**Product**
Window cleaning robot for homes. It clings to the pane, drives over it by itself and leaves it dry.

**Who needs it**
- People with tall, outside or awkward windows who now hire a cleaner or lean out.
- We sell online. Every unit travels by parcel, and falls, streaks and transport damage come back as returns.

**Business**
- 100,000 a year
- Shelf price about 280 euro, factory cost at most 75 euro

**Cleaning**
- Framed and frameless glass of any thickness, from 450 mm wide
- Wipes to within 5 mm of a straight frame
- At least 70 mm/s up a vertical pane, carrying 0.2 kg besides itself (liquid and hanging cable)
- Whatever gets dirty in each clean comes off for washing without tools

**Safety and strength**
- Stops at an open glass edge
- Stays on the pane for 15 minutes if the mains fail
- Is caught if it falls 0.5 m: 400 N
- Survives being pulled off while running, 130 N, and meeting a frame with 60 N

**Size and handling**
- At most 275 x 275 x 130 mm and 2 kg
- One hand carries it
- Start and pause on the robot; the infrared remote works from either side of the glass

**Fits with**
- Our 24 V, 75 W adapter
- Our indoor anchor, which clamps a line or a cable

**Environment and standards**
- 0 to 40 °C, damp, household detergent
- IEC 60335-1; UN 38.3 for any lithium cells
- Packed unit survives a 1 m drop
- Returned units can be opened and closed again with an ordinary screwdriver

**Maker**
An appliance maker with toolmaking, plastics moulding, machining, sheet metal, electronics and final assembly. Its suppliers cover castings, forgings, sintered parts, profiles, rubber, textiles, foam, springs, gears, blown and thermoformed parts, motors and batteries.

The designer's answer:

**What the pane asks of the robot**

With 1.8 kg of robot and 0.2 kg of load, the weight is 2.0 × 9.81 = 20 N. Wiping adds drag: 22 N on cloth and blades at an assumed friction of 0.6 gives 13 N. The drive must therefore climb with 33 N. The other cases are a mains failure, a fall, a hand pulling the robot off, and a knock against a frame.

**1. Hold by suction**

A magnet pair loses its pull with glass thickness, which the brief leaves open. Suction doesn't depend on it. Two turning suction discs, each 137 mm across to fit 275 mm, would have cups of about 77 mm inside a 30 mm wiping ring. Together these give 9,300 mm², so 100 N would need 11 kPa. One chamber, closed at the glass by a square frame of cloth, can pull the robot on over about 200 x 179 mm, and 2.8 kPa gives the same 100 N. It also wipes nearer to the corners.

**2. Separate the wiping force from the driving force**

If the cloth were fixed to the base, small errors in height would decide how much load the tracks keep. The pad carrier therefore floats on guide posts, 0.8 mm down and 1.5 mm up. Four springs give 4 × 0.32 N/mm × 4.7 mm = 6 N. A silicone lip seals the carrier to the chassis and adds 1 N, and suction on the pad's band adds about 11 N. The pad presses with 18 N, and the tracks keep about 89 N.

**3. Drive on wiped glass**

Two belts, 17 mm wide and 126 mm apart, run inside the chamber. A squeegee 167 mm long lies ahead of them and another behind, so each covers the belts' outer width of 143 mm. Climbing needs a friction of 33 / 89 = 0.37. Smooth belts leave no tread marks, but they can slip on streaming wet glass. If they don't reach 0.37 behind the squeegee, they need fine grooves.

**4. Hold still without a brake**

| Track axis | Value |
|---|---|
| Needed, climbing, at the belt's pitch radius, with a tenth added for losses in the belt | 33 / 2 × 17.2 mm × 1.1 = 0.31 N m |
| Reducer | 56 × 35 / 12 = 163 to 1 |
| Motor, at an estimated gearbox efficiency of 41% | 8 mN m × 163 × 0.41 = 0.53 N m |
| Limit set by the motor current | 0.8 N m |
| Load on the output teeth at that limit | 0.8 / 0.014 = 57 N |
| Outer drive bush at that limit: overhung gear load plus half the belt pull | 61 × 25.9 / 17.6 + 30 = 120 N; 120 / (5 × 5) = 4.8 MPa |

- A spur train could roll back in a power cut unless it had a brake. The worm's lead angle is 4.1°, so it locks if the friction at its teeth is above tan 4.1° × cos 20° = 0.067. Greased teeth can come near that, so holding under the fan's vibration is to be tested; if the worm creeps, it needs a smaller lead angle, as shorting the motors would only slow it.
- A ball bearing takes the worm's thrust. Glass-filled nylon frames hold both gear axes.
- The cost aim decides for brushed motors here. The tracks turn at only 46 rpm and run only while the robot cleans.

**5. Size the fan from its tip speed**

A 68 mm impeller at 19,000 rpm has a tip speed of 68 m/s. Taking half of 1.2 × 68² gives about 2.8 kPa. The fan draws an estimated 31 W on the pane, so it needs at most 31 / 1,990 = 16 mN m of the motor's 20. Pressure and power are still to be measured with air leaking under the cloth; if the pressure falls short, the impeller must grow. This motor is brushless with two ball bearings, because it runs all the time. A closed duct takes the damp exhaust past the main board and out through the rear wall.

**6. Feel frames and open edges at the corners**

- Rollers lead the body on all sides, 247 mm across. The 242 mm pad stays 2.5 mm behind them.
- The bumpers slide 3 mm and trip their switches at 1.9 mm, before the pad touches the frame.
- A sprung foot inside each roller drops 3 mm over an open edge and takes a magnet away from its sensor. The pad's inner edge lies 38 mm behind the front feet, which are fully down once the glass edge is 5.5 mm behind their centres. At 83 mm/s the other 32 mm leave 0.39 s before the chamber opens.
- The foot's ramp rises 3.3 mm, more than its drop, so the foot rides back onto the glass.

**7. Let the supply cord catch the fall**

A separate line could tangle with the cord and add cost. The 6 mm cord has an aramid braid, crimped into a stop under a steel plate 2.5 mm thick.
- Each of its two screws takes 200 N over 6.2 mm of full thread: 200 / (π × 2.9 × 6.2) = 3.5 MPa in the post.
- Beside the hole the plate sees about 200 × 9.3 / 9.6 = 190 MPa. Common DX51D has no guaranteed yield strength and could stay bent after a fall, where the owner can't see it. The plate is therefore of galvanised S350GD, which stays straight up to 350 MPa.

**8. Supply, leads and signals**

- The battery holds 14.8 V × 0.6 Ah = 8.9 Wh and feeds only the fan, slowed to 80% speed, and the controls when the mains fail.
- Cord, battery and fan leads have 10 A plugs, the power switch one of 8.5 A. The looms to the front lie in combs on the fan's lid or under hooks on the deck.
- A silicone tube joins the chamber to a vacuum sensor.
- One infrared receiver sits under the start button and another behind a lens facing the glass.

**How the pieces are made**

At 100,000 a year moulds pay, so ribs, bosses and seats go into the plastic parts, and walls get draft.

- **PC-ABS mouldings:** chassis, upper housing and handle, which take the drops and pulls.
- **ABS mouldings:** cover, bumpers, pad carrier, squeegee holders, fan housing and the plated button bezel.
- **Glass-filled nylon mouldings:** track frames, guards and gear covers.
- **Polycarbonate mouldings:** impeller and shroud, pulleys, corner posts, start button and lens.
- **Small mouldings:** acetal plungers and roller hubs, nylon sleeves and cord grip, TPE grommet, plugs and roller tyres, TPU switch slider.
- **Gears:** turned brass worm, acetal worm wheel moulded and then hobbed, die-cast zinc output gear.
- **Rubber:** belts cured over wound polyester cord, pressed silicone carrier seal, extruded blades.
- **Sheet and roll:** stamped trim and cord plate; die-cut pad, hook tape and foam.
- **Steel and boards:** headed stainless axles, coiled springs; etched and soldered circuit boards.
- **Bought:** motors, battery, switches, bearings, bushes, magnets, pins and screws.

One bumper serves both ends, one guard serves both tracks, and one pulley is used four times. Frames and gear covers are handed.

**Assembly and service**

1. Build the two track modules and the fan.
2. Fit lens, power switch, gaskets, track modules and fan to the chassis.
3. From below, fit the seal, springs and pad carrier. Secure the carrier's posts from above with washers and screws, then fit the squeegees from below.
4. Add bumper switches and springs, battery and main board, then the upper housing.
5. Screw the corner units into the bumpers. Push each bumper against its springs, lower it over the deck's hooks and let it go under their barbs. Plug in the sensor leads.
6. Screw the finished handle to the cover. Thread the cord through both and through the plate, crimp the stop and screw the plate down over its grip.
7. Plug in cord and button, slide the cover down the cord and close it with six screws from below. Fit plugs and pad.

For service, peel off the pad, lever out the six plugs and undo the screws. The cover lifts along the cord until the button lead can be unplugged.

**Check against the brief**

| Target | Verdict |
|---|---|
| 275 x 275 x 130 mm | Met: 247 x 247 x 114, or 117 high with the feet down |
| 2 kg | Met: 1.8 kg |
| 70 mm/s with 0.2 kg | 83 mm/s at 7,500 rpm; grip to be tested |
| Panes from 450 mm | Met: it turns within 343 mm |
| Any glass thickness | Met: suction acts on the near face only |
| Wipes within 5 mm of a straight frame | Met: 2.5 mm |
| Leaves the pane dry | To be tested for streaks; the rear squeegee and the pad wipe behind the belts |
| Stops at an open edge | 32 mm in hand; to be tested |
| 15 minutes without mains | To be tested with an aged pack at 0 °C. At full speed 8.9 Wh / 31 W is 17 minutes, about 14.6 after losses, which is too short. On battery the controls therefore run the fan at 80% speed: 14.6 / 0.8³ is 29 minutes, or 18 if age and cold each take a fifth of the charge. The tracks then keep 100 × 0.8² - 11 = 53 N, so standing still takes a friction of at most 20 / 53 = 0.38, as the cloth helps to hold; to be tested on wet glass |
| 400 N fall | To be tested; the plate sees about 190 of the 350 MPa at which it would stay bent |
| Our indoor anchor | It clamps the 6 mm cord; its hold to be tested |
| 130 N pull | 33 N per handle screw in a central pull; to be tested |
| 60 N against a frame | To be tested: four ribs, two hooks and two pegs stop the bumper together, but a knock at a corner loads one side most; at the stop the pad's edge is pressed in by 0.5 mm |
| 24 V, 75 W | To be tested: 64 W on the pane (fan 31, tracks at most 28, charging 5). If the fan reaches its 55 W, both tracks at their limit would make it 88 W, so the controls then pause charging and hold the two tracks to 15 W, which leaves 75 - 55 - 15 = 5 W for themselves and losses; climbing takes about 2 × 24 V × 0.25 A = 12 W |
| One-hand carrying | Met: a handle with 31 mm of room under it |
| Start and pause on the robot | Met: a button on the handle |
| Remote from both sides | Two receivers; range to be tested |
| Washing without tools | Missed in part: the pad peels off its hook tape, but squeegees and belts are wiped in place. The squeegee holders must clip to the chassis instead of being screwed. I have still to work out clips that fingers can free, that keep their hold wash after wash and that let no air through the chassis floor, and then to test them. May the belts stay, as freeing them by hand would take a new track module? |
| Reopening | Met: six cross-recess screws |
| 0 to 40 °C, damp, detergent | Charging is kept to this range; the rest to be tested |
| 1 m parcel drop, IEC 60335-1, UN 38.3 | To be tested; foam holds the battery down |
| 75 euro | Not costed, which must be done before release; shared moulds, brushed track motors and the cord as safety line serve it |

Weak spots still open:
- The rollers need notches in the pad, so about 25 mm in each window corner stays unwiped. The brief sets a limit only along straight frames; may the corners stay so?
- Belt tension depends on moulding scatter, as there is no tensioner. Its spread must be worked out from the tolerances of frame and belt; if a belt could jump teeth, the idler needs an adjustable seat.
- The track gaskets are squeezed 40%, but less where the vacuum draws the floor away. I must still calculate the floor's sag at 2.8 kPa; if it frees the foam, the floor needs more ribs beside the tracks.

I have yet to bring one change into the model that follows: the clipped squeegees. I won't release it before they are in, the weak spots are settled and the questions of the belts and the corners are answered.

design.py (build123d, millimetres) builds the pieces and their assembly, and ends with product, the parts list, where each made piece names the folder of its shop programs. Its other words: bodies: what moves as one, the first standing still; joins: how the copies of a body hold; joints: a tree, each at 0 in the pose drawn; stops: copies that meet at the end of a range; couples: gears, screws, belts and cables; followers: pushed along until they touch; rolls: how it runs on the floor; springs: their two ends; cables: drawn only; order: each copy with the way it comes from, and how far; show: about six seconds of the product at work; along: threaded on before the wire is fixed; bends: pressed aside as the other moves; yearly: how many are made in a year; spec: the ratings, loads, sizes and flows of such a product; drives: what moves each axis; tools: tool points with their payload. Part 1 of 4:

FILE: design.py
"""Window cleaning robot: a fan holds it to the pane (z = 0) and two tracks drive it. The front is +y."""
import functools
import math

from build123d import *


DRAFT, FINE_DRAFT, SHUT_DRAFT = 1, 0.6, 3  # on walls; on ribs, bosses and bores; on notches, where the mould's halves shut on each other
WALL, RIB = 2.5, 1.5
CORNER_R, ROOT_R = 1, 0.6  # inside corners between walls; at the roots of ribs and slender bosses
SIDES = (1, -1)  # right and left, or front and rear

# Thread-forming screws 2.9 and 2.2, ISO 7049
PILOT, CLEAR, BOSS, HEAD_ROOM = 2.3, 3.3, 6.2, 7
SMALL_PILOT, SMALL_CLEAR, SMALL_BOSS = 1.75, 2.4, 4.8

# Pad and its floating carrier
PAD_W, PAD_T, TAPE_T, PAD_NOTCH_R = 242, 2, 0.5, 15.5
PAD_OPENING = (174, 154)
CARRIER_Z, CARRIER_T, CARRIER_OPENING = PAD_T + TAPE_T, 2.2, (172.6, 152.6)
CARRIER_TOP = CARRIER_Z + CARRIER_T
CARRIER_DROP, CARRIER_LIFT = 0.8, 1.5  # the lift takes up a thick pad, warped mouldings and worn belts
GUIDE_AT, GUIDE_D, GUIDE_CUP_Z = (109, 66), 5.8, 14  # posts, and the springs' upper seat
END_GUIDE_AT = (46, 101)  # posts without springs hold the end bands while the pad is peeled off
# 2.8 kPa on the 200 x 179 inside the seal's lip pull the chassis on with 100 N. Springs and lip pass 7 N to the pad, the blades take 4 N, and
# the tracks keep 89 N. They run on glass that the leading blade has wiped; climbing with the payload takes 33 N, or a friction of 0.37
SEAL_LINE, SEAL_R, SEAL_ROOT, SEAL_REACH = (194, 173), 6, (2, 1.5), 6  # middle of the root, its corners and section; the lip
PLUG_HEAD = (9.4, 1)  # plugs of the holes under the housing screws

# Chassis and upper housing
FLOOR_Z, FLOOR_T = 7, 3
FLOOR_TOP = FLOOR_Z + FLOOR_T
SEAM_Z, REVEAL, TONGUE_H = 32, 0.3, 2
PANEL_X, PANEL_Y = 120.9, 61  # the side panels between the bumpers
HOUSING_X, HOUSING_Y, HOUSING_CORNER = 117.7, 114.9, 192  # behind the bumpers; the corner is cut at x + y
DECK_Z, RIM_Z = 54.3, 56.8
SLOT_VENT_Z, SLOT_VENT = 20, (3, 6)
VENT_X, VENT = (-18, 0, 18), (12, 12)  # cooling air behind the front bumper
TOWERS = [(s * x, y) for s in SIDES for x, y in ((80, 97), (80, -97), (108, -12))]  # housing screws
TOWER_Z, TOWER_CLEAR, COVER_BOSS = 42, 3.8, 5.8  # the screws' holes take up the mouldings' scatter of 0.8 across the corners
WELL_CLOSE, WELL_OPEN = COVER_BOSS + 0.4, COVER_BOSS + 1.2  # one close well and one slot locate the cover's bosses, the other four are open
GRILLE_Z, GRILLE_D, GRILLE_BOSS_D = 4, 65, 76
GRILLE_RINGS, GRILLE_PITCH, GRILLE_HOLE = 8, 3.65, 1.6
LABELS = [((20, -52), (54, 19)), ((-34.5, 52), (25, 19))]  # recesses: place, size
PORT_AT, PORT, NIPPLE_D, NIPPLE_Z = (-29, -57), (3, 6), 3.2, 20
LENS_AT, LENS_D = (-39, -57), 7.5
LAMP_BOARD, LAMP_BOARD_Z, LAMP_SCREW_Y = (11, -5.5, 19, 1), 18, 9  # width, from and to along y from the lens, thickness
SWITCH_Y, SWITCH_RECESS, SWITCH_TRAVEL = 57, (31, 17), 4
SWITCH_Z, SWITCH_EAR_X, SWITCH_EAR_Z, SWITCH_SLOT, SWITCH_GASKET_T = FLOOR_TOP + WALL + 1, 21, 20, (SWITCH_TRAVEL + 5, 5), 1.5
BASE_RIM_X, BEAD_W, BEAD_H = 85.3, 1.5, 0.6  # beads round the wells and the switch

# Squeegees
BLADE_Y, BLADE_L, BLADE_PROUD = 71, 167, 0.4
HOLDER_L, HOLDER_W, HOLDER_Z = 170, 8.8, 2.2
HOLDER_SCREW = (80, 63)
HOLDER_LUGS, LUG_L, LUG_Z, LUG_H = (-57, -19, 19, 57), 12, 3, 0.8
CHANNEL_W, CHANNEL_TOP = 3.2, 5.6

# Bumpers
BODY_W, BODY_R, BUMPER_T = 243, 28, 2
BUMPER_END, BUMPER_TOP, BUMPER_CHAMFER, BUMPER_TRAVEL = 65, 56.5, 3.5, 3
FLANGE_X, FLANGE_Y, FLANGE_CORNER = 102, 104, 186  # inner edge of the flange that slides on the deck
HOOK_AT, PEG_AT, PEG_D, BARB = (60, 108), (108, 71), 4, 1.2  # square hooks and round pegs on the deck
POD_W, POD_NOSE, POD_TOP, POD_SLOPE, POD_BLEND = 16, 3, 42, 25, 8
BUMPER_SPRING_X, BUMPER_SPRING_D, BUMPER_SPRING_Y = 72, 6, 103
BUMPER_SPRING_Z = SEAM_Z - 3.3
MICRO_X, MICRO_Y, MICRO_Z = 46, 109.6, SEAM_Z - 6  # bumper switches; they trip at 1.9 mm, before the pad meets the frame

# Corner units: x runs outward along the diagonal from the plunger's axis
CORNER = 115
ROLLER_D, ROLLER_Z, ROLLER_H, TYRE_T, ROLLER_ROOM = 17, 1.8, 12.5, 1, 22
POST_Z, CAP_R, CAP_TOP = 14.7, 8, 41.5
POST_SCREW, POST_TOP, ROOF_TOP = (-17, 8.5), 40, 26
SLEEVE_D, SLEEVE_Z, SLEEVE_FLANGE, SLEEVE_SEAT, SLEEVE_GRIP, SLEEVE_TOP = 8.2, 5.3, (11.6, 1.4), 20.4, 17.6, 24
FOOT_D, FOOT_H, FOOT_TIP_R, FOOT_RAMP = 12, 4.1, 3, 33
GATE_FLAT = 0.4  # on the foot's rim, inside the roller; it keeps the gate's vestige off the hub
ROD_D, ROD_TOP, SHANK_D, SHANK_TOP, PLUNGER_DROP = 4, 34, 5.9, 10.5, 3
CLIP_GROOVE, CLIP_D, CLIP_T = 2.3, 6, 0.6  # DIN 6799
HALL_Z, HALL_BOARD, HALL_SCREW_X = 36.9, (-21.5, 2.6, 9, 1), -9  # board: from, to, width, thickness

# Top cover
COVER_W, COVER_R, COVER_T, COVER_ROLL, COVER_SHOULDER = 234, 24, 2.8, 3, 20
RIDGE_X = 55
COVER_EDGE, COVER_RAMP, COVER_RIDGE, COVER_CROWN = (61.3, 60.5), (65.4, 62.2), (69.4, 62.8), (70, 63.3)  # heights at y = 0 and at the ends
RAMP_X = (72, 64)
SOUND_AT, SOUND_R, SOUND_HOLE = (42.5, 85), 5, 2

# Handle
HANDLE_TOP, HANDLE_W, BAR_W, HANDLE_T, HANDLE_ROUND = 114, 33.8, 35, 13, 9  # widths at the top and at the feet
ARCH_R, KNEE_R, KNEE_Y, HANDLE_SLOPE = 900, 40, 49, 48.5
TRIM_W, TRIM_T, TRIM_END = 31.6, 1, 103.5
SEAT_Z, FOOT_NOSE, FOOT_END, FOOT_W, FOOT_GAP = 62, 75, 106.5, 41, 0.5
HANDLE_SCREW, TAB_X, TAB_W, TAB_FOLD = (8.5, 83), 10, 5, 4  # screws, and the tabs that tie the trim down
BUTTON_Y, BUTTON_TILT, BEZEL_W, BEZEL_R, BUTTON_W, BUTTON_TRAVEL = 43.5, 3, 22.4, 6.5, 19.4, 0.3
KEY_BOARD, KEY_BOARD_Z, KEY_PEG, TACT_Y = (19, 32, 1), -8.2, (7, 13.5), 0.8  # under the trim's face
CORD_Y, CORD_D, CORD_HOLE, GROMMET_D, GROMMET_BASE = -92.5, 6, 6.8, 14.6, SEAT_Z + 1.6

# The cord is the tether. Its aramid braid ends in a crimped stop under a steel plate, which is screwed to two posts of the chassis
ANCHOR, ANCHOR_R, ANCHOR_X, ANCHOR_Z, GRIP_T = (36, 16, 2.5), 3, 12, 51.8, 2
STOP_AF, STOP_L = 10, 7

# Tracks
TRACK_X, BELT_W, AXLE_Y, AXLE_Z = 63, 17, 28, 19
WELL = (21, 102)
BELT_PITCH, PULLEY_TEETH, BELT_TOOTH_H = 4, 27, 1.2  # 55 teeth in the belt
PULLEY_R, BELT_CORDS = 17, (14, 0.4)  # the layer of cords: width, thickness
BELT_Y = AXLE_Y - 0.2  # the belt is made 0.8 short of its path, which stretches the cords to about 30 N
AXLE_D, SQUARE, HEXAGON, HUB_L, HUB_GRIP, BUSH = 5, 3.8, 5.5, 12, 5.8, (5, 9, 5)  # sintered bush 5 x 9 x 5
MODULE_Z, TRACK_GASKET_T = FLOOR_TOP + 1.8, 3  # the soft closed-cell foam follows the floor as the vacuum draws it off the module
GUARD_X, GUARD_TOP, FRAME_X = 50, 42.8, 73.8
FRAME_FACE = FRAME_X + WALL
GUARD_SCREWS = [(45.5, 35.5), (-45.5, 35.5), (0, AXLE_Z)]  # y, z
EAR_SCREWS, EAR_PILOT, EAR_PILOT_D, EAR_Z, EAR_T = [(55.5, 58.5), (68.5, 58.5)], (62, 58.5), 3, 19, 2.8
EAR_SLOT = 0.8  # one ear's holes are round and locate the module; the other's are longer by this

# Gearbox, 56 x 35 / 12 = 163 to 1; each is filled with 2 g of PTFE grease for plastics, NLGI 2
SPUR_M, PINION_TEETH, GEAR_TEETH, SPUR_SHIFT, GEAR_X, GEAR_W = 0.8, 12, 35, 0.4, 77.2, 5.8
WORM_M, WHEEL_TEETH, WHEEL_W, WORM_PD, WORM_X = 0.5, 56, 5, 7, 90.5
WORM_L, WORM_HUB, WORM_NECK, WORM_NECK_D, WORM_TAIL, WORM_TAIL_D = 10, 7, 2.4, 5.4, 5, 4
WORM_BEARING = (3, 7, 3)  # ball bearing 683; it carries the worm's far end, and its thrust both ways
GEAR_ANGLE, PIN_D, PIN_L = 90 * PINION_TEETH / (PINION_TEETH + GEAR_TEETH), 3, 22
SPUR_CENTRES = SPUR_M * (PINION_TEETH + GEAR_TEETH) / 2
WHEEL_Y = -AXLE_Y + SPUR_CENTRES * math.cos(math.radians(GEAR_ANGLE))
WHEEL_Z = AXLE_Z + SPUR_CENTRES * math.sin(math.radians(GEAR_ANGLE))
WORM_Z = WHEEL_Z + (WORM_M * WHEEL_TEETH + WORM_PD) / 2
MOTOR_Y, MOTOR_WALL, MOTOR_D, MOTOR_L, MOTOR_SHAFT, MOTOR_SCREW_R = 7, 2.5, 27.7, 37.8, 2.3, 8  # can size 385
CASE_X, CASE_TOP, CASE_T = 96.4, 57.5, 1.8
CASE_OUTLINE = [(-14, CASE_TOP), (-28, 52), (-51, 28.5), (-51, MODULE_Z)]  # y, z
CASE_SCREWS = [(-30, 41.5), (-45, 26)]  # y, z; a straight driver passes between their bosses to the lower motor screw
TROUGH_R = 15.3

# Fan
IMPELLER_D, EYE_D, BLADES, IMPELLER_Z, BLADE_H, DISC_T = 68, 27, 9, 17, 6, 1.6
VOLUTE_Z, VOLUTE_TOP, VOLUTE_R, VOLUTE_GROWTH, VOLUTE_T = FLOOR_TOP + 2, 27, 36, 8.4, 2
OUTLET_X, OUTLET_Y = 27, -42
DUCT_X, DUCT_Y, DUCT_END = 17, -108, -114.4  # a closed duct takes the damp exhaust past the main board and through the rear wall
FAN_SCREWS = [(-32, -33), (-32, 37), (35, 38)]
FAN_SEAL = (71, 81, 3)
FAN_MOTOR_Z, FAN_MOTOR_SCREW_R, FAN_SHAFT, FAN_FLAT = 35, 21.5, 4, 3.5
FAN_GUARD_R, FAN_GUARD_TOP = 27.2, 57.5
COMB_X, COMB_Y, COMB_W, COMB_Z = 32.5, 17, 6.4, 38  # the looms lie in these notches, and the deck shuts them in

# Electrics
MAIN_BOARD, MAIN_BOARD_Y, MAIN_BOARD_Z = (124, 50, 1.6), -86, 33.5
MAIN_HOLES = [(s * 58, y) for s in SIDES for y in (-20.5, 17)]
# JST and Molex plugs: pitch, ends, width, mated height
PLUG_SERIES = {"ZH": (1.5, 3, 3.5, 5.6), "PH": (2, 3.9, 4.5, 8), "VH": (3.96, 3.9, 8.5, 20), "Micro-Fit": (3, 6.65, 5.6, 17.5)}
SIDE_ENTRY = {"VH": (8.25, 6.78, 1.7), "Micro-Fit": (4.95, 3.97, 1.02)}  # how far their backs and their pins lie behind the middle; the pins' holes
MICRO_FIT_PEG = (3, 4.32)  # its hole, and how far that lies ahead of the pins
SOCKETS = {  # on the main board: series, ways, x, y, turn
    "cord": ("VH", 2, 0, 15.5, 0), "battery": ("VH", 3, -13, 16, 180), "fan": ("VH", 5, 16, 16, 180), "switch": ("Micro-Fit", 2, COMB_X, 13.2, 180),
    "right motor": ("PH", 6, 45.5, 20.5, 0), "left motor": ("PH", 6, -45.5, 20.5, 0), "button": ("PH", 5, 41.5, -3.5, 0), "lamp": ("PH", 4, -32.5, 20.5, 0),
    "front right edge": ("PH", 3, 51.5, 5, 90), "front left edge": ("PH", 3, -51.5, 5, 90),
    "rear right edge": ("PH", 3, 51.5, -6, 90), "rear left edge": ("PH", 3, -51.5, -6, 90), "buzzer": ("ZH", 2, 44.5, -10.5, 0),
    "front right bumper": ("PH", 2, 58, 5, 90), "front left bumper": ("PH", 2, -58, 5, 90),
    "rear right bumper": ("PH", 2, 58, -9, 90), "rear left bumper": ("PH", 2, -58, -9, 90)}
WIRE_HOOKS, WIRE_HOOK = [(x, y) for x in (-64, 38, 64) for y in (-35, 45)], (7, 4, 2)  # on the deck: places, and the room under each
BATTERY, BATTERY_Y, BATTERY_PLAY = (62, 31, 24), 85, 0.8
BUZZER = (14, 7)


# Moulded features: each is built along z in the open BuildPart

def level(z):
    return Plane.XY.offset(z)


def both_sides(*points):
    return [(s * x, y) for x, y in points for s in SIDES]


def four_ways(*points):
    return [(s * x, t * y) for x, y in points for t in SIDES for s in SIDES]


def polar(r, degrees, centre=(0, 0)):
    return centre[0] + r * math.cos(math.radians(degrees)), centre[1] + r * math.sin(math.radians(degrees))


def lean(height, degrees=DRAFT):
    return height * math.tan(math.radians(degrees))


def drafted(amount, degrees=DRAFT, mode=Mode.ADD):
    """Extrudes the pending sketch up or down; its sides lean in by the draft."""
    solids = []
    for prism in extrude(amount=amount, dir=(0, 0, 1), mode=Mode.PRIVATE).solids():
        ends = prism.faces().filter_by(Plane.XY).sort_by(Axis.Z)
        root = Plane(ends[0 if amount > 0 else -1].center(), z_dir=(0, 0, math.copysign(1, amount)))
        solids.append(prism.draft([f for f in prism.faces() if f not in ends], root, degrees))
    return add(solids, mode=mode)


def pins(places, d, root, tip, degrees=FINE_DRAFT, mode=Mode.ADD):
    """Round bosses, d across at the tip and wider toward the root."""
    radii = (d / 2 + lean(abs(tip - root), degrees), d / 2)[::1 if tip > root else -1]
    with Locations(*[(x, y, (root + tip) / 2) for x, y in places]):
        return Cone(*radii, abs(tip - root), mode=mode) if degrees else Cylinder(d / 2, abs(tip - root), mode=mode)


def bores(places, d, mouth, floor, degrees=0):
    """Cored holes, d across at the floor."""
    pins(places, d, mouth, floor, degrees, Mode.SUBTRACT)


def pegs(places, d, root, tip, lead_in=0.4):
    """Straight locating pins with a chamfered tip."""
    neck = tip - math.copysign(lead_in, tip - root)
    pins(places, d, root, neck, 0)
    pins(places, d - 2 * lead_in, neck, tip, 45)


def seats(places, d, mouth, floor, lead_in=0.4):
    """Straight bores with a chamfered mouth."""
    bores(places, d, mouth, floor)
    bores(places, d, mouth, mouth + math.copysign(lead_in, floor - mouth), 45)


def pilots(places, mouth, floor, d=PILOT):
    """Holes for thread-forming screws, d across near the mouth."""
    bores(places, d - 2 * lean(abs(floor - mouth) - 2, FINE_DRAFT), mouth, floor, FINE_DRAFT)


def ribs(places, size, root, tip, degrees=FINE_DRAFT, mode=Mode.ADD):
    """Ribs or pockets, of that size at the root."""
    with BuildSketch(level(root), mode=Mode.PRIVATE) as plan:
        with Locations(*places):
            Rectangle(*size)
    add(plan.sketch.faces())
    return drafted(tip - root, degrees, mode)


def sharp_edges(part, z=None, where=lambda middle: True):
    """The sharp edges of a part, or those at one height or place, each with the normals of its two faces."""
    normals = {}
    for face in part.faces():
        for edge in face.edges():
            if edge.length > 0.01 and where(edge @ 0.5) and (z is None or all(abs((edge @ t).Z - z) < 0.01 for t in (0, 0.5, 1))):
                normals.setdefault(edge, []).append(face.normal_at(edge @ 0.5))
    return {edge: n for edge, n in normals.items() if len(n) == 2 and n[0].get_angle(n[1]) > 30}


def inside_corners(part, z=None, where=lambda middle: True):
    return ShapeList(edge for edge, n in sharp_edges(part, z, where).items() if part.is_inside(edge @ 0.5 + (n[0] - n[1]) * 0.05))


def rooted(features, floor, r=ROOT_R):
    """Adds ribs and bosses as far as the floor's sketch reaches, with their roots and the tall corners between them rounded."""
    z = floor.face().center().Z
    with BuildPart(mode=Mode.PRIVATE) as part:
        add(features)
        pins([(0, 0)], 2 * BODY_W, z, z - WALL, 0)
        fillet(inside_corners(part.part).filter_by(lambda e: abs((e @ 0.5).Z - z) < 0.01 or e.length > 2 * WALL), r)
        extrude(floor, BODY_W, dir=(0, 0, 1), mode=Mode.INTERSECT)
    return add(part.part)


def corner_place(sx, sy):
    return Location((sx * CORNER, sy * CORNER, 0), (0, 0, math.degrees(math.atan2(sy, sx))))


def at_corner(sx, sy, x, y, z=0):
    return tuple((corner_place(sx, sy) * Location((x, y, z))).position)


# Bumpers and corner units

def pod(inset):
    """The corner pod, from inside the skirt out to its nose."""
    root, nose, top = -16, POD_NOSE + inset, POD_TOP - inset / math.cos(math.radians(POD_SLOPE))
    with BuildPart(mode=Mode.PRIVATE) as part:
        with BuildSketch(level(FLOOR_Z)):
            with Locations(((root + nose) / 2, 0)):
                Rectangle(nose - root, POD_W - 2 * inset)
        drafted(BUMPER_TOP, FINE_DRAFT)
        split(bisect_by=Plane((POD_NOSE, 0, top), z_dir=(lean(1, POD_SLOPE), 0, 1)), keep=Keep.BOTTOM)
        fillet(part.faces().sort_by(Axis.Z)[-1].edges().sort_by(SortBy.LENGTH)[-2:], 3.5 - inset)
    return part.part


@functools.cache
def skirt(inset):
    """The right half of a bumper as a solid, or the room in it."""
    top, half = BUMPER_TOP - inset, BODY_W / 2 - inset
    with BuildPart(mode=Mode.PRIVATE) as part:
        with BuildSketch(level(FLOOR_Z)):
            RectangleRounded(2 * half, 2 * half, BODY_R - inset)
        drafted(top - FLOOR_Z)
        chamfer(part.edges().group_by(Axis.Z)[-1], BUMPER_CHAMFER - 0.6 * inset)
        if inset:
            fillet(part.edges().group_by(Axis.Z)[-1] + part.edges().group_by(Axis.Z)[-3], BUMPER_T)
        before = part.edges()
        add(corner_place(1, 1) * pod(inset))
        round_centre = Vector(BODY_W / 2 - BODY_R, BODY_W / 2 - BODY_R)
        root = [e for e in part.edges() if e not in before and (e @ 0.5).Z > FLOOR_Z + 1
                and all(abs(math.dist(tuple(e @ t)[:2], tuple(round_centre)[:2]) - BODY_R + inset + lean((e @ t).Z - FLOOR_Z)) < 0.05 for t in (0, 1))
                and (e @ 0.5).X > 100 and (e @ 0.5).Y > 100]
        fillet(root, POD_BLEND + inset)
        split(bisect_by=Plane.YZ)
        split(bisect_by=Plane((0, BUMPER_END - inset, SEAM_Z), z_dir=(0, 1, -lean(1, FINE_DRAFT))))
    return part.part


POST_SCREWS = [at_corner(1, 1, POST_SCREW[0], s * POST_SCREW[1])[:2] for s in SIDES]
FLANGE_Z = BUMPER_TOP - BUMPER_T


def make_bumper():
    with BuildPart() as bumper:
        add(skirt(0))
        add(skirt(BUMPER_T), mode=Mode.SUBTRACT)
        with BuildSketch(level(FLANGE_Z - 1)):  # the flange's inner edge
            Polygon((0, 0), (FLANGE_X, 0), (FLANGE_X, FLANGE_CORNER - FLANGE_X), (FLANGE_CORNER - FLANGE_Y, FLANGE_Y), (0, FLANGE_Y), align=None)
        extrude(amount=2 * BUMPER_T, mode=Mode.SUBTRACT)
        with BuildSketch(level(FLANGE_Z)):  # guide slots; their ends are the stops, and the wide outer ones let one corner give alone
            with Locations((HOOK_AT[0], HOOK_AT[1] + BUMPER_TRAVEL / 2)):
                Rectangle(PEG_D + 0.4, PEG_D + BUMPER_TRAVEL)
            with Locations((PEG_AT[0], PEG_AT[1] + BUMPER_TRAVEL / 2)):
                SlotCenterToCenter(BUMPER_TRAVEL - 1.2, PEG_D + 1.2, rotation=90)
        extrude(amount=BUMPER_T, mode=Mode.SUBTRACT)
        pins(POST_SCREWS, HEAD_ROOM + 2.6, FLANGE_Z, POST_TOP, DRAFT)
        fillet(inside_corners(bumper.part, FLANGE_Z).filter_by(lambda e: e.is_closed), CORNER_R)
        bores(POST_SCREWS, HEAD_ROOM - 0.6, BUMPER_TOP, POST_TOP + BUMPER_T, DRAFT)
        bores(POST_SCREWS, CLEAR, POST_TOP, POST_TOP + BUMPER_T)
        stop_y = HOUSING_Y + BUMPER_TRAVEL - lean(FLANGE_Z - 1 - SEAM_Z, 0.5)
        with BuildSketch(level(FLANGE_Z - 1)):  # the spring's end is led in between these, and they take a knock to the housing
            with Locations(*[(BUMPER_SPRING_X + s * (BUMPER_SPRING_D / 2 + 1.2), stop_y + 1) for s in SIDES]):
                Trapezoid(2.6, 2, 76, rotation=180)
        drafted(BUMPER_SPRING_Z - BUMPER_SPRING_D - FLANGE_Z, 0.5)
        bores([(CORNER, CORNER)], ROLLER_ROOM, 0, POST_Z, SHUT_DRAFT)
        mirror(about=Plane.YZ)
    return bumper.part


def make_corner_post():
    """Dark bracket of a corner unit; its cap closes the pod's nose."""
    plate_top, columns = POST_Z + 2, [(POST_SCREW[0], s * POST_SCREW[1]) for s in SIDES]
    with BuildPart() as post:
        with BuildSketch(level(POST_Z)):
            Circle(CAP_R)
        drafted(CAP_TOP - POST_Z)
        fillet(post.edges().group_by(Axis.Z)[-1], 1.8)
        split(bisect_by=Plane((CAP_R, 0, CAP_TOP - 8), z_dir=(8, 0, 3.2)), keep=Keep.BOTTOM)
        split(bisect_by=Plane((POD_NOSE + 0.1, 0, POST_Z), z_dir=(1, 0, -lean(1, FINE_DRAFT))), keep=Keep.TOP)
        with BuildSketch(level(plate_top)) as plate:
            arm = [(POD_NOSE + 1, 5.8), (-7, 5.8), (-13, 12), (-20.8, 12)]
            Polygon(*arm, *[(x, -y) for x, y in arm[::-1]], align=None)
        extrude(amount=POST_Z - plate_top, dir=(0, 0, 1))
        with BuildPart(mode=Mode.PRIVATE) as socket:
            pins([(0, 0)], SLEEVE_D + 2.4, plate_top, ROOF_TOP)
        rooted(socket.part, plate.sketch)
        with BuildPart(mode=Mode.PRIVATE) as webbed:
            pins(columns, BOSS - 0.4, plate_top, POST_TOP)
            pins([(HALL_SCREW_X, 0)], SMALL_BOSS, plate_top, HALL_Z)
            ribs([(POST_SCREW[0], 0)], (1.5, 2 * POST_SCREW[1]), plate_top, ROOF_TOP)
            ribs([(-11, 0)], (13, 1.5), plate_top, SLEEVE_TOP)
        rooted(webbed.part, plate.sketch)
        bores([(0, 0)], SLEEVE_D, POST_Z, SLEEVE_GRIP)
        bores([(0, 0)], SLEEVE_D - 2 * lean(SLEEVE_TOP - SLEEVE_GRIP), SLEEVE_GRIP, SLEEVE_TOP + 0.3, DRAFT)
        bores([(0, 0)], ROD_D + 0.4, SLEEVE_TOP, ROOF_TOP)
        bores([(0, 0)], CLIP_D + 0.9, CAP_TOP, ROOF_TOP, FINE_DRAFT)
        pilots(columns, POST_TOP, POST_TOP - 9)
        bores(columns, 2.6, POST_Z, POST_TOP - 10.5, FINE_DRAFT)
        pilots([(HALL_SCREW_X, 0)], HALL_Z, HALL_Z - 7, SMALL_PILOT)
        bores([(HALL_SCREW_X, 0)], 2.2, POST_Z, HALL_Z - 8.5, FINE_DRAFT)
    return post.part


SLEEVE_BORE = SHANK_D + 0.3


def make_plunger_sleeve():
    """Stepped guide of the plunger, and the roller's axle. The plunger's clip bears on the post, so the spring always holds the sleeve up."""
    flange_top = SLEEVE_Z + SLEEVE_FLANGE[1]
    with BuildPart() as sleeve:
        with BuildSketch(Plane.XZ):
            Polygon((SLEEVE_BORE / 2, SLEEVE_Z + 0.3), (SLEEVE_BORE / 2 + 0.3, SLEEVE_Z), (SLEEVE_FLANGE[0] / 2, SLEEVE_Z),
                    (SLEEVE_FLANGE[0] / 2, flange_top), (SLEEVE_D / 2 + 0.4, flange_top), (SLEEVE_D / 2 + 0.3, POST_Z), (SLEEVE_D / 2 + 0.045, POST_Z),
                    (SLEEVE_D / 2 + 0.045, SLEEVE_GRIP), (SLEEVE_D / 2 - 0.03, SLEEVE_GRIP + 0.4),
                    (SLEEVE_D / 2 - 0.15, SLEEVE_TOP - 1), (SLEEVE_D / 2 - 0.5, SLEEVE_TOP), (ROD_D / 2 + 0.1, SLEEVE_TOP),
                    (ROD_D / 2 + 0.14, SLEEVE_SEAT), (SLEEVE_BORE / 2 - lean(SLEEVE_SEAT - SLEEVE_Z, 0.5), SLEEVE_SEAT), align=None)
        revolve(axis=Axis.Z)
    return sleeve.part


HUB_R, ROLLER_TOP, HUB_TAPER, TYRE_EDGE = ROLLER_D / 2 - TYRE_T, ROLLER_Z + ROLLER_H, 0.15, 0.4
HUB_LIP_R, TYRE_Z = ROLLER_D / 2 - TYRE_EDGE, ROLLER_Z + 0.8  # the tyre ends at a lip of the hub
HUB_MOUTH = (0.7, 1.5)  # lead-in for a foot that has dropped out of the hub


def make_roller_hub():
    seat, bore, room = SLEEVE_Z + SLEEVE_FLANGE[1], SLEEVE_D / 2 + 0.52, FOOT_D / 2 + 0.35
    with BuildPart() as hub:
        with BuildSketch(Plane.XZ):
            Polygon((room, ROLLER_Z + HUB_MOUTH[1]), (room + HUB_MOUTH[0], ROLLER_Z), (HUB_LIP_R, ROLLER_Z), (HUB_LIP_R, TYRE_Z), (HUB_R, TYRE_Z),
                    (HUB_R - HUB_TAPER, ROLLER_TOP), (bore - 0.1, ROLLER_TOP), (bore, seat), (room - 0.1, seat), align=None)
        revolve(axis=Axis.Z)
    return hub.part


def make_roller_tyre():
    with BuildPart() as tyre:
        with BuildSketch(Plane.XZ) as section:
            Polygon((HUB_R, TYRE_Z), (ROLLER_D / 2, TYRE_Z), (ROLLER_D / 2 - HUB_TAPER, ROLLER_TOP), (HUB_R - HUB_TAPER, ROLLER_TOP), align=None)
            fillet(section.vertices().sort_by(Axis.X)[-2:], TYRE_EDGE)
        revolve(axis=Axis.Z)
    return tyre.part


CLIP_Z, CLIP_TURN, MAGNET = ROOF_TOP + PLUNGER_DROP, -55, (2, 2)
MAGNET_Z, MAGNET_SEAT = ROD_TOP - 0.5 - MAGNET[1], MAGNET[0] - 0.09


def make_plunger():
    """The foot's ramp is higher than its drop, so it rides back onto the pane. Dropped, it is still guided at both ends of the sleeve, 17 apart."""
    tip = polar(FOOT_TIP_R, FOOT_RAMP - 90, (0, FOOT_TIP_R))
    rim = (FOOT_D / 2, tip[1] + lean(FOOT_D / 2 - tip[0], FOOT_RAMP))
    with BuildPart() as plunger:
        with BuildSketch(Plane.XZ):
            with BuildLine():
                Polyline(tip, rim, (FOOT_D / 2, FOOT_H), (ROD_D / 2, FOOT_H), (ROD_D / 2, CLIP_Z - 0.05), (CLIP_GROOVE / 2, CLIP_Z - 0.05),
                         (CLIP_GROOVE / 2, CLIP_Z + CLIP_T), (ROD_D / 2, CLIP_Z + CLIP_T), (ROD_D / 2, ROD_TOP - 0.3), (ROD_D / 2 - 0.3, ROD_TOP),
                         (0, ROD_TOP), (0, 0))
                TangentArc((0, 0), tip, tangent=(1, 0))
            make_face()
        revolve(axis=Axis.Z)
        with BuildSketch(level(FOOT_H)):  # four lands guide it and seat the spring
            for angle in (0, 90):
                Rectangle(SHANK_D, 1.6, rotation=angle)
            Circle(SHANK_D / 2, mode=Mode.INTERSECT)
        extrude(amount=SHANK_TOP - FOOT_H)
        seats([(0, 0)], MAGNET_SEAT, ROD_TOP, MAGNET_Z, 0.3)
        split(bisect_by=Plane.XZ.offset(GATE_FLAT - FOOT_D / 2))
    return plunger.part


# Top cover

def along_cover(pair, y):
    return pair[0] + (pair[1] - pair[0]) * (y / (COVER_W / 2)) ** 2


def cover_section(y, inset):
    """Across the cover: a low wing and a ramp on each side of the raised middle band."""
    edge, ramp, ridge, crown = (along_cover(pair, y) - inset for pair in (COVER_EDGE, COVER_RAMP, COVER_RIDGE, COVER_CROWN))
    out, ramp_x = COVER_W / 2 + 3, along_cover(RAMP_X, y)
    edges = [Edge.make_three_point_arc((-RIDGE_X, y, ridge), (0, y, crown), (RIDGE_X, y, ridge))]
    for s in SIDES:
        ways = [(s, 0, -0.2 * (ramp - edge) / 4.2), (s, 0, -0.04 * (ramp - edge) / 4.2), (s, 0, -0.02 - 1.8 * (ridge - ramp) / (ramp_x - RIDGE_X))]
        edges.append(Edge.make_spline([(s * RIDGE_X, y, ridge), (s * ramp_x, y, ramp), (s * out, y, edge)], [Vector(w).normalized() for w in ways[::-1]]))
        edges.append(Edge.make_line((s * out, y, edge), (s * out, y, DECK_Z - 5)))
    return Wire([*edges, Edge.make_line((-out, y, DECK_Z - 5), (out, y, DECK_Z - 5))])


@functools.cache
def cover_body(inset):
    """The cover as a solid, or the room under it."""
    base, shoulder_z = RIM_Z - inset, RIM_Z + 2.9 - inset * 0.72
    with BuildPart(mode=Mode.PRIVATE) as part:
        with BuildSketch(level(base)):
            RectangleRounded(COVER_W - 2 * inset, COVER_W - 2 * inset, COVER_R - inset)
        drafted(shoulder_z - base, 2)
        add(part.faces().sort_by(Axis.Z)[-1])
        drafted(7, 90 - COVER_SHOULDER)
        add(part.faces().sort_by(Axis.Z)[-1])
        drafted(6, 10)
        fillet(part.edges().filter_by_position(Axis.Z, shoulder_z - 0.01, shoulder_z + 0.01), COVER_ROLL - 0.8 * inset)
        reach = COVER_W / 2 + 3
        add(Solid.make_loft([cover_section(k * reach / 2, inset) for k in range(-2, 3)]), mode=Mode.INTERSECT)
    return part.part


def foot_outline(gap, z):
    """Plan of both handle feet."""
    centre, r = (BAR_W / 2 - HANDLE_ROUND, FOOT_NOSE + HANDLE_ROUND), HANDLE_ROUND + (gap or -0.5)
    end, half = FOOT_END + gap, FOOT_W / 2 + gap
    with BuildSketch(level(z), mode=Mode.PRIVATE) as plan:
        with BuildLine():
            Polyline((0, end), (0, centre[1] - r), polar(r, -90, centre))
            CenterArc(centre, r, -90, 80)
            SagittaArc(polar(r, -10, centre), (half, end), -0.6)
            Line((half, end), (0, end))
        make_face()
        fillet(plan.vertices().sort_by(Axis.X)[-1], 3 + gap)
        mirror(about=Plane.YZ)
        mirror(about=Plane.XZ)
    return plan.sketch


HANDLE_SCREWS = four_ways(HANDLE_SCREW)
LEAD_HOLE = ((0, 91), (12, 7))  # passes the button lead's plug


def make_top_cover():
    boss_z = TOWER_Z + 2
    with BuildPart() as cover:
        add(cover_body(0))
        add(cover_body(COVER_T), mode=Mode.SUBTRACT)
        with BuildPart() as inside:
            add(foot_outline(FOOT_GAP + 1.8, SEAT_Z - COVER_T).faces())
            drafted(HANDLE_T, -DRAFT)
            pins(TOWERS, COVER_BOSS, COVER_CROWN[0], boss_z)
            add(cover_body(COVER_T / 2) + Solid.make_box(COVER_W, COVER_W, RIM_Z, Plane((-COVER_W / 2, -COVER_W / 2, 0))), mode=Mode.INTERSECT)
        add(foot_outline(FOOT_GAP, SEAT_Z).faces())
        drafted(HANDLE_T, -DRAFT, Mode.SUBTRACT)
        pilots(TOWERS, boss_z, RIM_Z + 1)
        bores(HANDLE_SCREWS, CLEAR, SEAT_Z, SEAT_Z - COVER_T)
        with BuildSketch(level(SEAT_Z)):
            with Locations(LEAD_HOLE[0]):
                RectangleRounded(*LEAD_HOLE[1], 2)
        extrude(amount=-COVER_T, mode=Mode.SUBTRACT)
        bores([(0, CORD_Y)], CORD_HOLE, SEAT_Z, SEAT_Z - COVER_T)
        bores([SOUND_AT, *[polar(SOUND_R, a, SOUND_AT) for a in range(30, 360, 60)]], SOUND_HOLE, RIM_Z, COVER_CROWN[0])
    return cover.part


# Handle

KNEE_FROM = math.degrees(math.asin(KNEE_Y / ARCH_R))
KNEE_CENTRE = polar(ARCH_R - KNEE_R, 90 - KNEE_FROM, (0, HANDLE_TOP - ARCH_R))


def arch_height(y, depth=0):
    """Height of the trim's face on its slopes, or of a face that lies deeper."""
    y0, z0 = polar(KNEE_R - depth, 90 - HANDLE_SLOPE, KNEE_CENTRE)
    return z0 - lean(abs(y) - y0, HANDLE_SLOPE)


def under_arch(depth, width=2 * FOOT_W, base=SEAT_Z - 30):
    """All that lies under the trim's face by more than depth."""
    knee = [polar(KNEE_R - depth, 90 - a, KNEE_CENTRE) for a in (KNEE_FROM, (KNEE_FROM + HANDLE_SLOPE) / 2, HANDLE_SLOPE)]
    toe = knee[2][0] + (knee[2][1] - base) / lean(1, HANDLE_SLOPE)
    with BuildPart(mode=Mode.PRIVATE) as part:
        with BuildSketch(Plane.YZ):
            with BuildLine():
                ThreePointArc((-knee[0][0], knee[0][1]), (0, HANDLE_TOP - depth), knee[0])
                for s in SIDES:
                    ThreePointArc(*[(s * y, z) for y, z in knee])
                    Polyline((s * knee[2][0], knee[2][1]), (s * toe, base), (0, base))
            make_face()
        extrude(amount=width / 2, both=True)
    return part.part


def hand_room(inset, base=SEAT_Z - 1):
    """The opening under the handle, from foot to foot."""
    nose, top, r = FOOT_NOSE + inset, HANDLE_TOP - HANDLE_T + inset, 30 + inset
    with BuildPart(mode=Mode.PRIVATE) as part:
        with BuildSketch(Plane.YZ) as side:
            foot, head = nose + lean(SEAT_Z - base, 2), nose - lean(top - SEAT_Z, 2)
            Polygon((-foot, base), (foot, base), (head, top), (-head, top), align=None)
            fillet(side.vertices().group_by(Axis.Y)[-1], r)
        extrude(amount=FOOT_W, both=True)
    return part.part


@functools.cache
def handle_bar(inset):
    """The bar as a solid with a rounded underside, or the channel in it."""
    base = SEAT_Z + inset
    with BuildPart(mode=Mode.PRIVATE) as part:
        with BuildSketch(level(base)):
            Rectangle(BAR_W - 2 * inset, 2 * (TRIM_END + 1.4 - inset))
        drafted(HANDLE_TOP + 5 - base, -FINE_DRAFT if inset else FINE_DRAFT)
        if inset:
            add(Solid.make_box(HANDLE_W, 2 * FOOT_END, HANDLE_TOP, Plane((-HANDLE_W / 2, -FOOT_END, base))), mode=Mode.INTERSECT)
        add(hand_room(inset), mode=Mode.SUBTRACT)
        under = part.edges().filter_by(lambda e: abs((e @ 0.5).X) > 1 and abs((e @ 0.5).Y) < FOOT_NOSE + inset + 0.1 and base + 0.1 < (e @ 0.5).Z < HANDLE_TOP)
        fillet(under, HANDLE_ROUND - inset)
    return part.part


BUTTON_AT = Location((0, BUTTON_Y, HANDLE_TOP - BUTTON_Y ** 2 / (2 * ARCH_R)), (-BUTTON_TILT, 0, 0))
CHANNEL_WALL = 2.9
KEY_PEGS = both_sides((KEY_PEG[0], 0))
TAB_Z, TAB_R = SEAT_Z + 0.2, TRIM_T  # underside of the folded tabs, and the radius inside their bends


def make_handle():
    floor, boss_top = SEAT_Z + CHANNEL_WALL, SEAT_Z + 12
    with BuildPart() as handle:
        add(foot_outline(0, SEAT_Z).faces())
        drafted(HANDLE_T, DRAFT)
        with BuildSketch(Plane.YZ):  # the feet's ledges follow the cover and run out toward the middle
            Polygon((FOOT_NOSE - 1, SEAT_Z + 7.2), (FOOT_END + 1, SEAT_Z + 4.4), (FOOT_END + 1, HANDLE_TOP), (FOOT_NOSE - 1, HANDLE_TOP), align=None)
            mirror(about=Plane.YZ)
        extrude(amount=FOOT_W, both=True, mode=Mode.SUBTRACT)
        fillet([e for face in handle.faces().sort_by(Axis.Z)[-2:] for e in face.edges()], 2)
        add(handle_bar(0) & under_arch(0))
        with BuildPart(mode=Mode.PRIVATE) as channel:  # the ribs part it into pockets
            add(handle_bar(CHANNEL_WALL))
            rib_root, rib_top = HANDLE_TOP - HANDLE_T, HANDLE_TOP + 6
            ribs([(0, y) for y in (-52, -26, 0, 22)], (HANDLE_W, RIB + 0.2), rib_root, rib_top, mode=Mode.SUBTRACT)
            ribs(both_sides((5.5, -15)), (2.2, 74), rib_root, rib_top, mode=Mode.SUBTRACT)  # lands for the trim's elastic glue, under the palm
        for pocket in channel.solids():
            add(pocket.fillet(CORNER_R, sharp_edges(pocket, where=lambda p: p.Z < HANDLE_TOP)), mode=Mode.SUBTRACT)
        pins(HANDLE_SCREWS, BOSS - 0.6, floor - 1, boss_top)
        fillet(inside_corners(handle.part, floor), ROOT_R)
        with BuildPart() as inside:
            with Locations(BUTTON_AT):  # bed and pegs of the button board
                for y in (-KEY_PEG[1], 0, KEY_PEG[1]):
                    with Locations((0, y, KEY_BOARD_Z)):
                        Box(KEY_BOARD[0], 2.4, 5, align=(Align.CENTER, Align.CENTER, Align.MAX))
                with Locations(*[(x, y, KEY_BOARD_Z) for x, y in KEY_PEGS]):
                    Cylinder(0.9, 2 * KEY_BOARD[2] + 1)
            add(handle_bar(1) & under_arch(TRIM_T), mode=Mode.INTERSECT)
        with BuildPart(mode=Mode.SUBTRACT):  # bed of the trim
            with Locations((0, 0, HANDLE_TOP)):
                Box(TRIM_W + 0.2, 2 * TRIM_END + 0.3, 2 * (HANDLE_TOP - floor))
            add(under_arch(TRIM_T), mode=Mode.SUBTRACT)
        pilots(HANDLE_SCREWS, SEAT_Z, boss_top - 2)
        with BuildSketch(level(SEAT_Z)):
            with Locations(LEAD_HOLE[0]):
                RectangleRounded(*LEAD_HOLE[1], 2)
            with Locations((0, CORD_Y)):
                Circle(CORD_HOLE / 2)
        extrude(amount=CHANNEL_WALL, mode=Mode.SUBTRACT)
        bores([(0, CORD_Y)], GROMMET_D + 0.3, floor, GROMMET_BASE)
        slot_w, slot_end = TAB_W + 0.6, TRIM_END + 0.15  # the trim's tabs pass these slots, and are folded into the recesses
        ribs(four_ways((TAB_X, slot_end - 1.2)), (slot_w, 2.4), floor + 6, floor, mode=Mode.SUBTRACT)
        ribs(four_ways((TAB_X, slot_end - 1.05)), (slot_w - 0.2, 1.9), floor, SEAT_Z, mode=Mode.SUBTRACT)
        ribs(four_ways((TAB_X, slot_end - 3.5)), (slot_w, 7), SEAT_Z, TAB_Z + TRIM_T, mode=Mode.SUBTRACT)
    return handle.part


BEZEL_HOLE = (BEZEL_W + 0.3, BEZEL_R + 0.15)  # side, corner radius
REAR_SLOPE = Plane((0, CORD_Y, arch_height(CORD_Y, TRIM_T / 2)), (1, 0, 0), (0, *polar(1, 90 + HANDLE_SLOPE)))
GROMMET_HOLE = (GROMMET_D / 2, GROMMET_D / 2 / math.cos(math.radians(HANDLE_SLOPE)) + lean(TRIM_T / 2, HANDLE_SLOPE))


TAB_BEND_Y = TRIM_END - (TAB_R + TRIM_T) * (1 - math.sin(math.radians(HANDLE_SLOPE)))  # where the strip ends and its tabs turn down
TAB_CENTRE = polar(TAB_R + TRIM_T, 270 - HANDLE_SLOPE, (TAB_BEND_Y, arch_height(TAB_BEND_Y)))
TAB_LEG = TAB_CENTRE[1] - TAB_Z - TAB_R - TRIM_T


def trim_strip(folded):
    """The trim with two tabs at each end: straight as it is made, or folded under the handle's feet."""
    r, (y, z) = TAB_R + TRIM_T / 2, TAB_CENTRE
    with BuildPart(mode=Mode.PRIVATE) as trim:
        add(under_arch(0, TRIM_W))
        add(under_arch(TRIM_T), mode=Mode.SUBTRACT)
        for s in SIDES:
            split(bisect_by=Plane((0, s * TAB_BEND_Y, arch_height(TAB_BEND_Y)), z_dir=(0, -s, lean(1, HANDLE_SLOPE))))
        with BuildSketch(*[Plane.YZ.offset(s * TAB_X) for s in SIDES]):
            with BuildLine() as middle:
                CenterArc(TAB_CENTRE, r, 0, 90 - HANDLE_SLOPE)
                Line((y + r, z), (y + r, z - TAB_LEG - (0 if folded else math.pi * r / 2 + TAB_FOLD)))
                if folded:
                    CenterArc((y, z - TAB_LEG), r, -90, 90)
                    Line((y, z - TAB_LEG - r), (y - TAB_FOLD, z - TAB_LEG - r))
            trace(middle.line, TRIM_T)
            mirror(about=Plane.YZ)
        extrude(amount=TAB_W / 2, both=True)
        with BuildSketch(Plane(BUTTON_AT)):
            RectangleRounded(BEZEL_HOLE[0], *BEZEL_HOLE)
        extrude(amount=4 * TRIM_T, both=True, mode=Mode.SUBTRACT)
        with BuildSketch(REAR_SLOPE):
            Ellipse(*GROMMET_HOLE)
        extrude(amount=TRIM_T, both=True, mode=Mode.SUBTRACT)
    return trim.part


def make_handle_trim():
    return trim_strip(True)


BEZEL_FLANGE_Z, TACT_H = -TRIM_T - 0.7, 4.3
BUTTON_FLANGE_Z, BUTTON_PLAY = BEZEL_FLANGE_Z - 1.2, 0.3  # with this play no tolerance holds the switch down


def make_button_bezel():
    """Plated ring. Its flange lies under the trim, and its feet hold the button board down."""
    board_top = KEY_BOARD_Z + KEY_BOARD[2]
    with BuildPart() as bezel:
        with BuildSketch(level(BEZEL_FLANGE_Z)):
            RectangleRounded(BEZEL_W, BEZEL_W, BEZEL_R)
        extrude(amount=0.3 - BEZEL_FLANGE_Z)
        chamfer(bezel.edges().group_by(Axis.Z)[-1], 0.4)
        with BuildSketch(level(BEZEL_FLANGE_Z)):
            RectangleRounded(BEZEL_W + 4, BEZEL_W + 3, BEZEL_R)
        extrude(amount=BUTTON_FLANGE_Z - BEZEL_FLANGE_Z)
        ribs(four_ways((6.4, BEZEL_W / 2 + 0.6)), (2, 1.4), BUTTON_FLANGE_Z, board_top)
        with BuildSketch():
            RectangleRounded(BUTTON_W + 0.4, BUTTON_W + 0.4, BEZEL_R - 1.3)
        extrude(amount=5, both=True, mode=Mode.SUBTRACT)
    return bezel.part

def make_start_button():
    """Of translucent grey PC: the key's lamp shines out through it, and the remote control's infrared comes in."""
    under, flange_t = BUTTON_FLANGE_Z - BUTTON_PLAY, 0.8
    with BuildPart() as button:
        with BuildSketch(level(under)):
            RectangleRounded(BUTTON_W, BUTTON_W, BEZEL_R - 1.5)
        extrude(amount=0.2 - under)
        fillet(button.edges().group_by(Axis.Z)[-1], 0.5)
        with BuildSketch(level(under)):
            RectangleRounded(BUTTON_W + 2, BUTTON_W + 1.4, BEZEL_R - 0.5)
        extrude(amount=-flange_t)
        with BuildSketch(level(under - flange_t)):
            RectangleRounded(BUTTON_W - 2.6, BUTTON_W - 2.6, BEZEL_R - 2.8)
        drafted(flange_t - 1.3 - under, DRAFT, Mode.SUBTRACT)
        pins([(0, TACT_Y)], 3, -1, KEY_BOARD_Z + KEY_BOARD[2] + TACT_H)
    return button.part


def make_cord_grommet():
    """Stands in a seat in the handle's foot; its collar lies under the trim."""
    base = GROMMET_BASE
    with BuildPart() as grommet:
        pins([(0, CORD_Y)], GROMMET_D, base, HANDLE_TOP, 0)
        add(under_arch(-1.6), mode=Mode.INTERSECT)
        fillet(grommet.faces().sort_by(Axis.Z)[-1].edges(), 0.8)
        with BuildPart():
            pins([(0, CORD_Y)], GROMMET_D + 2.4, base, HANDLE_TOP, 0)
            add(under_arch(TRIM_T) - under_arch(TRIM_T + 1.4), mode=Mode.INTERSECT)
        bores([(0, CORD_Y)], CORD_D + 0.2, HANDLE_TOP, base, 1.5)
    return grommet.part


ANCHORS, ANCHOR_UNDER = both_sides((ANCHOR_X, CORD_Y)), ANCHOR_Z + GRIP_T
STOP_Z = ANCHOR_UNDER - STOP_L


def make_cord_anchor():
    with BuildPart() as plate:
        with BuildSketch():
            RectangleRounded(*ANCHOR[:2], ANCHOR_R)
            Circle(CORD_HOLE / 2, mode=Mode.SUBTRACT)
            with Locations(*both_sides((ANCHOR_X, 0))):
                Circle(CLEAR / 2, mode=Mode.SUBTRACT)
        extrude(amount=ANCHOR[2])
    return plate.part


def make_cord_grip():
    """Cup under the anchor plate. It holds the cord's stop against push and twist, and the cores are laid in through its slot."""
    floor = STOP_Z - 0.1
    with BuildPart() as grip:
        with BuildSketch(level(ANCHOR_Z)):
            RectangleRounded(*ANCHOR[:2], ANCHOR_R)
        extrude(amount=GRIP_T)
        pins([(0, 0)], STOP_AF + 4.8, ANCHOR_Z, floor - RIB)
        with BuildSketch(level(ANCHOR_UNDER)):
            RegularPolygon(STOP_AF / 2 + 0.2, 6, major_radius=False)
        drafted(floor - ANCHOR_UNDER, FINE_DRAFT, Mode.SUBTRACT)
        with BuildSketch(level(ANCHOR_UNDER)):
            SlotCenterPoint((0, ANCHOR[1] / 2), (0, 0), 4.8)
        drafted(-STOP_L - 2 * RIB, FINE_DRAFT, Mode.SUBTRACT)
        bores(both_sides((ANCHOR_X, 0)), CLEAR, ANCHOR_Z, ANCHOR_UNDER)
    return grip.part


# Pad and carrier

def pad_outline(inset, opening):
    with BuildSketch(mode=Mode.PRIVATE) as plan:
        Rectangle(PAD_W - 2 * inset, PAD_W - 2 * inset)
        with Locations(*four_ways((CORNER + 3, CORNER + 3))):
            Circle(PAD_NOTCH_R + 2 + inset, mode=Mode.SUBTRACT)
        fillet(plan.vertices(), 4)
        RectangleRounded(*opening, 4, mode=Mode.SUBTRACT)
    return plan.sketch


def make_pad():
    with BuildPart() as pad:  # microfibre, foam and loop backing as one layer
        extrude(pad_outline(0, PAD_OPENING), PAD_T)
    return pad.part


def make_hook_tape():
    with BuildPart() as tape:
        extrude(pad_outline(1.4, [size + 2 for size in PAD_OPENING]), TAPE_T)
        bores(TOWERS, PLUG_HEAD[0] + 0.8, 0, TAPE_T)
    return tape.part


GUIDES, SPRUNG_GUIDES, GUIDE_TOP = four_ways(GUIDE_AT, END_GUIDE_AT), four_ways(GUIDE_AT), GUIDE_CUP_Z + 2 + CARRIER_DROP


def make_pad_carrier():
    with BuildPart() as carrier:
        with BuildSketch(level(CARRIER_Z)):
            add(pad_outline(1, CARRIER_OPENING))  # it stays behind the rollers when a bumper is pushed in
        extrude(amount=CARRIER_T)
        with BuildSketch(level(CARRIER_TOP)):  # stiffening bead, and the stop against the chassis
            RectangleRounded(2 * HOUSING_X - 6, 2 * HOUSING_Y - 6, 46)
            RectangleRounded(2 * HOUSING_X - 8.4, 2 * HOUSING_Y - 8.4, 44.8, mode=Mode.SUBTRACT)
        extrude(amount=FLOOR_Z - CARRIER_LIFT - CARRIER_TOP)
        with BuildSketch(level(CARRIER_TOP)):  # bead inside the seal
            RectangleRounded(*[size + 8 for size in CARRIER_OPENING], 8)
            RectangleRounded(*[size + 4.4 for size in CARRIER_OPENING], 6.2, mode=Mode.SUBTRACT)
        extrude(amount=FLOOR_Z - CARRIER_LIFT - CARRIER_TOP)
        pins(GUIDES, GUIDE_D, CARRIER_TOP, GUIDE_TOP)
        pilots(GUIDES, GUIDE_TOP, CARRIER_TOP)
        bores(TOWERS, HEAD_ROOM, CARRIER_Z, FLOOR_Z)  # a driver reaches the housing screws
        bores(TOWERS, PLUG_HEAD[0] + 0.3, CARRIER_Z, PAD_T + PLUG_HEAD[1])
    return carrier.part


def make_carrier_plug():
    """Keeps air from passing the pad's band through a screw's hole. Its bead springs out over the carrier."""
    r, neck, top = HEAD_ROOM / 2 + 0.1, PAD_T + PLUG_HEAD[1], CARRIER_TOP + 1.2
    with BuildPart() as plug:
        with BuildSketch(Plane.XZ):
            Polygon((0, PAD_T), (PLUG_HEAD[0] / 2, PAD_T), (PLUG_HEAD[0] / 2, neck), (r, neck), (r, CARRIER_TOP), (r + 0.2, CARRIER_TOP + 0.3),
                    (r - 0.4, top), (r - 1.3, top), (r - 1.4, neck + 0.2), (0, neck + 0.2), align=None)
        revolve(axis=Axis.Z)
    return plug.part


def seal_line(out, z):
    with BuildSketch(level(z), mode=Mode.PRIVATE) as plan:
        RectangleRounded(*[size + 2 * out for size in SEAL_LINE], SEAL_R + out)
    return plan.sketch


SEAL_TOP, SEAL_HEEL, SEAL_TIP = FLOOR_Z + SEAL_ROOT[1], FLOOR_Z - 0.5, CARRIER_TOP - 0.5


def make_carrier_seal():
    """Lip seal, 50 Shore A, drawn as moulded. The lip points outward: the outside air presses it onto the carrier and makes it follow. Its own force is 1 N."""
    half = SEAL_ROOT[0] / 2
    with BuildPart() as seal:
        with BuildSketch(Plane.XZ):
            with Locations((SEAL_LINE[0] / 2, 0)):
                Polygon((-half, SEAL_HEEL), (-0.2, SEAL_HEEL), (SEAL_REACH - 0.2, SEAL_TIP), (SEAL_REACH, SEAL_TIP + 0.5), (half, SEAL_HEEL + 0.15),
                        (half, SEAL_TOP - 0.4), (half - 0.3, SEAL_TOP), (0.3 - half, SEAL_TOP), (-half, SEAL_TOP - 0.4), align=None)
        sweep(path=seal_line(0, FLOOR_Z).wire())
    return seal.part


# Squeegees, about the blade's line

def holder_windows():
    with BuildPart(mode=Mode.PRIVATE) as part:
        ribs([(x, 0) for x in HOLDER_LUGS], (LUG_L + 0.4, CHANNEL_W + 0.3), FLOOR_Z, LUG_Z + LUG_H)
    return part.part


def make_squeegee_holder():
    ears, lug_w = both_sides((HOLDER_SCREW[0], HOLDER_SCREW[1] - BLADE_Y)), 0.6
    with BuildPart() as holder:
        with BuildSketch(level(FLOOR_Z)):
            RectangleRounded(HOLDER_L, HOLDER_W, 1)
        drafted(HOLDER_Z - FLOOR_Z)
        with BuildSketch(level(FLOOR_Z)):
            with Locations(*ears):
                Circle(4.4)
                Rectangle(8.8, 4.4, align=(Align.CENTER, Align.MIN))
        extrude(amount=-1.8)
        ribs([(0, 0)], (BLADE_L + 0.5, CHANNEL_W + 0.08), HOLDER_Z, CHANNEL_TOP, mode=Mode.SUBTRACT)  # its closed ends stop the blade
        lugs = [(x, s * (CHANNEL_W - lug_w + 0.1) / 2) for x in HOLDER_LUGS for s in SIDES]
        with BuildSketch(level(LUG_Z)):  # ribs that snap into the blade's grooves
            with Locations(*lugs):
                Rectangle(LUG_L, lug_w + 0.1)
        extrude(amount=LUG_H)
        add(holder_windows(), mode=Mode.SUBTRACT)
        bores(ears, CLEAR, FLOOR_Z, HOLDER_Z)
    return holder.part


# The thin lip folds over on the pane, and presses on it with 2 N; it is drawn straight
BLADE_SECTION = [(0.25, -BLADE_PROUD), (0.4, HOLDER_Z), (CHANNEL_W / 2 - 0.1, HOLDER_Z), (CHANNEL_W / 2 - 0.1, LUG_Z - 0.05), (0.95, LUG_Z - 0.05),
                 (0.95, LUG_Z + LUG_H), (CHANNEL_W / 2 - 0.1, LUG_Z + LUG_H), (0.9, CHANNEL_TOP)]
BLADE_SECTION += [(-y, z) for y, z in BLADE_SECTION[::-1]]


def make_squeegee_blade():
    with BuildPart() as blade:
        with BuildSketch(Plane.YZ):
            Polygon(*BLADE_SECTION, align=None)
        extrude(amount=BLADE_L / 2, both=True)
    return blade.part


# Chassis and upper housing

def housing_outline(inset, z, panels=True):
    quarter = [(HOUSING_X, HOUSING_CORNER - HOUSING_X), (HOUSING_CORNER - HOUSING_Y, HOUSING_Y)]
    half = quarter + [(-x, y) for x, y in quarter[::-1]]
    with BuildSketch(level(z), mode=Mode.PRIVATE) as plan:
        Polygon(*half, *[(-x, -y) for x, y in half], align=None)
        if panels:
            Rectangle(2 * PANEL_X, 2 * PANEL_Y)
        if inset:
            offset(amount=-inset, kind=Kind.INTERSECTION)
    return plan.sketch


@functools.cache
def chassis_tray(inset):
    with BuildPart(mode=Mode.PRIVATE) as part:
        add(housing_outline(inset, SEAM_Z).faces())
        drafted((FLOOR_TOP if inset else FLOOR_Z) - SEAM_Z)
        if inset:
            fillet(part.edges().group_by(Axis.Z)[0], 1)
    return part.part


FAIRING_SAG = 2.6
FAIRING_R = (WELL[1] / 2 - 8) ** 2 / (2 * FAIRING_SAG)


def fairing(side, inset):
    """The swelling of the base on both sides of a track well."""
    sag, radius, near, far = FAIRING_SAG, FAIRING_R, TRACK_X - 19, BASE_RIM_X
    with BuildPart(mode=Mode.PRIVATE) as part:
        with BuildSketch(Plane.YZ.offset(side * (near + far) / 2)):
            with Locations((0, FLOOR_Z - sag + radius)):
                Circle(radius - inset)
            with Locations((0, FLOOR_Z + inset + 0.5)):
                Rectangle(WELL[1], 10, align=(Align.CENTER, Align.MAX), mode=Mode.INTERSECT)
        extrude(amount=(far - near) / 2 - 0.7 * inset, both=True)
        split(bisect_by=Plane((side * (near + 0.7 * inset), 0, FLOOR_Z + inset), z_dir=(side * sag, 0, 7)), keep=Keep.TOP)
    return part.part


def trough(side, inset):
    """Sump under an output gear, blended into the fairing; or the room in it."""
    middle = side * (GEAR_X + GEAR_W / 2 + 0.1)
    with BuildPart(mode=Mode.PRIVATE) as part:
        with BuildSketch(Plane.YZ.offset(middle)) as section:
            with Locations((-AXLE_Y, AXLE_Z)):
                Circle(TROUGH_R + 1.8 - inset)
            if not inset:
                with Locations((0, FLOOR_Z - FAIRING_SAG + FAIRING_R + 0.1)):
                    Circle(FAIRING_R)
                with Locations((-AXLE_Y, 0)):
                    Rectangle(3 * TROUGH_R, 2 * AXLE_Z, mode=Mode.INTERSECT)
                fillet(section.vertices().filter_by(lambda v: abs(v.X + AXLE_Y) < TROUGH_R), 12)
        extrude(amount=2 * GEAR_W, both=True)
        with BuildSketch(level(FLOOR_TOP + inset)):
            with Locations((middle, -AXLE_Y)):
                Rectangle(GEAR_W + 5.5 - 2 * inset + (0.4 if inset else 0), 2 * TROUGH_R + 6)
        drafted(-FLOOR_TOP, mode=Mode.INTERSECT)
    return part.part


GRILLE_HOLES = [polar(ring * GRILLE_PITCH, 60 * k / ring) for ring in range(1, GRILLE_RINGS + 1) for k in range(6 * ring)]
HOLDER_SCREWS, MODULE_SCREWS = four_ways(HOLDER_SCREW), four_ways(*EAR_SCREWS)
MAIN_SCREWS = [(x, MAIN_BOARD_Y + y) for x, y in MAIN_HOLES]
SWITCH_SCREWS = both_sides((SWITCH_EAR_X, SWITCH_Y))
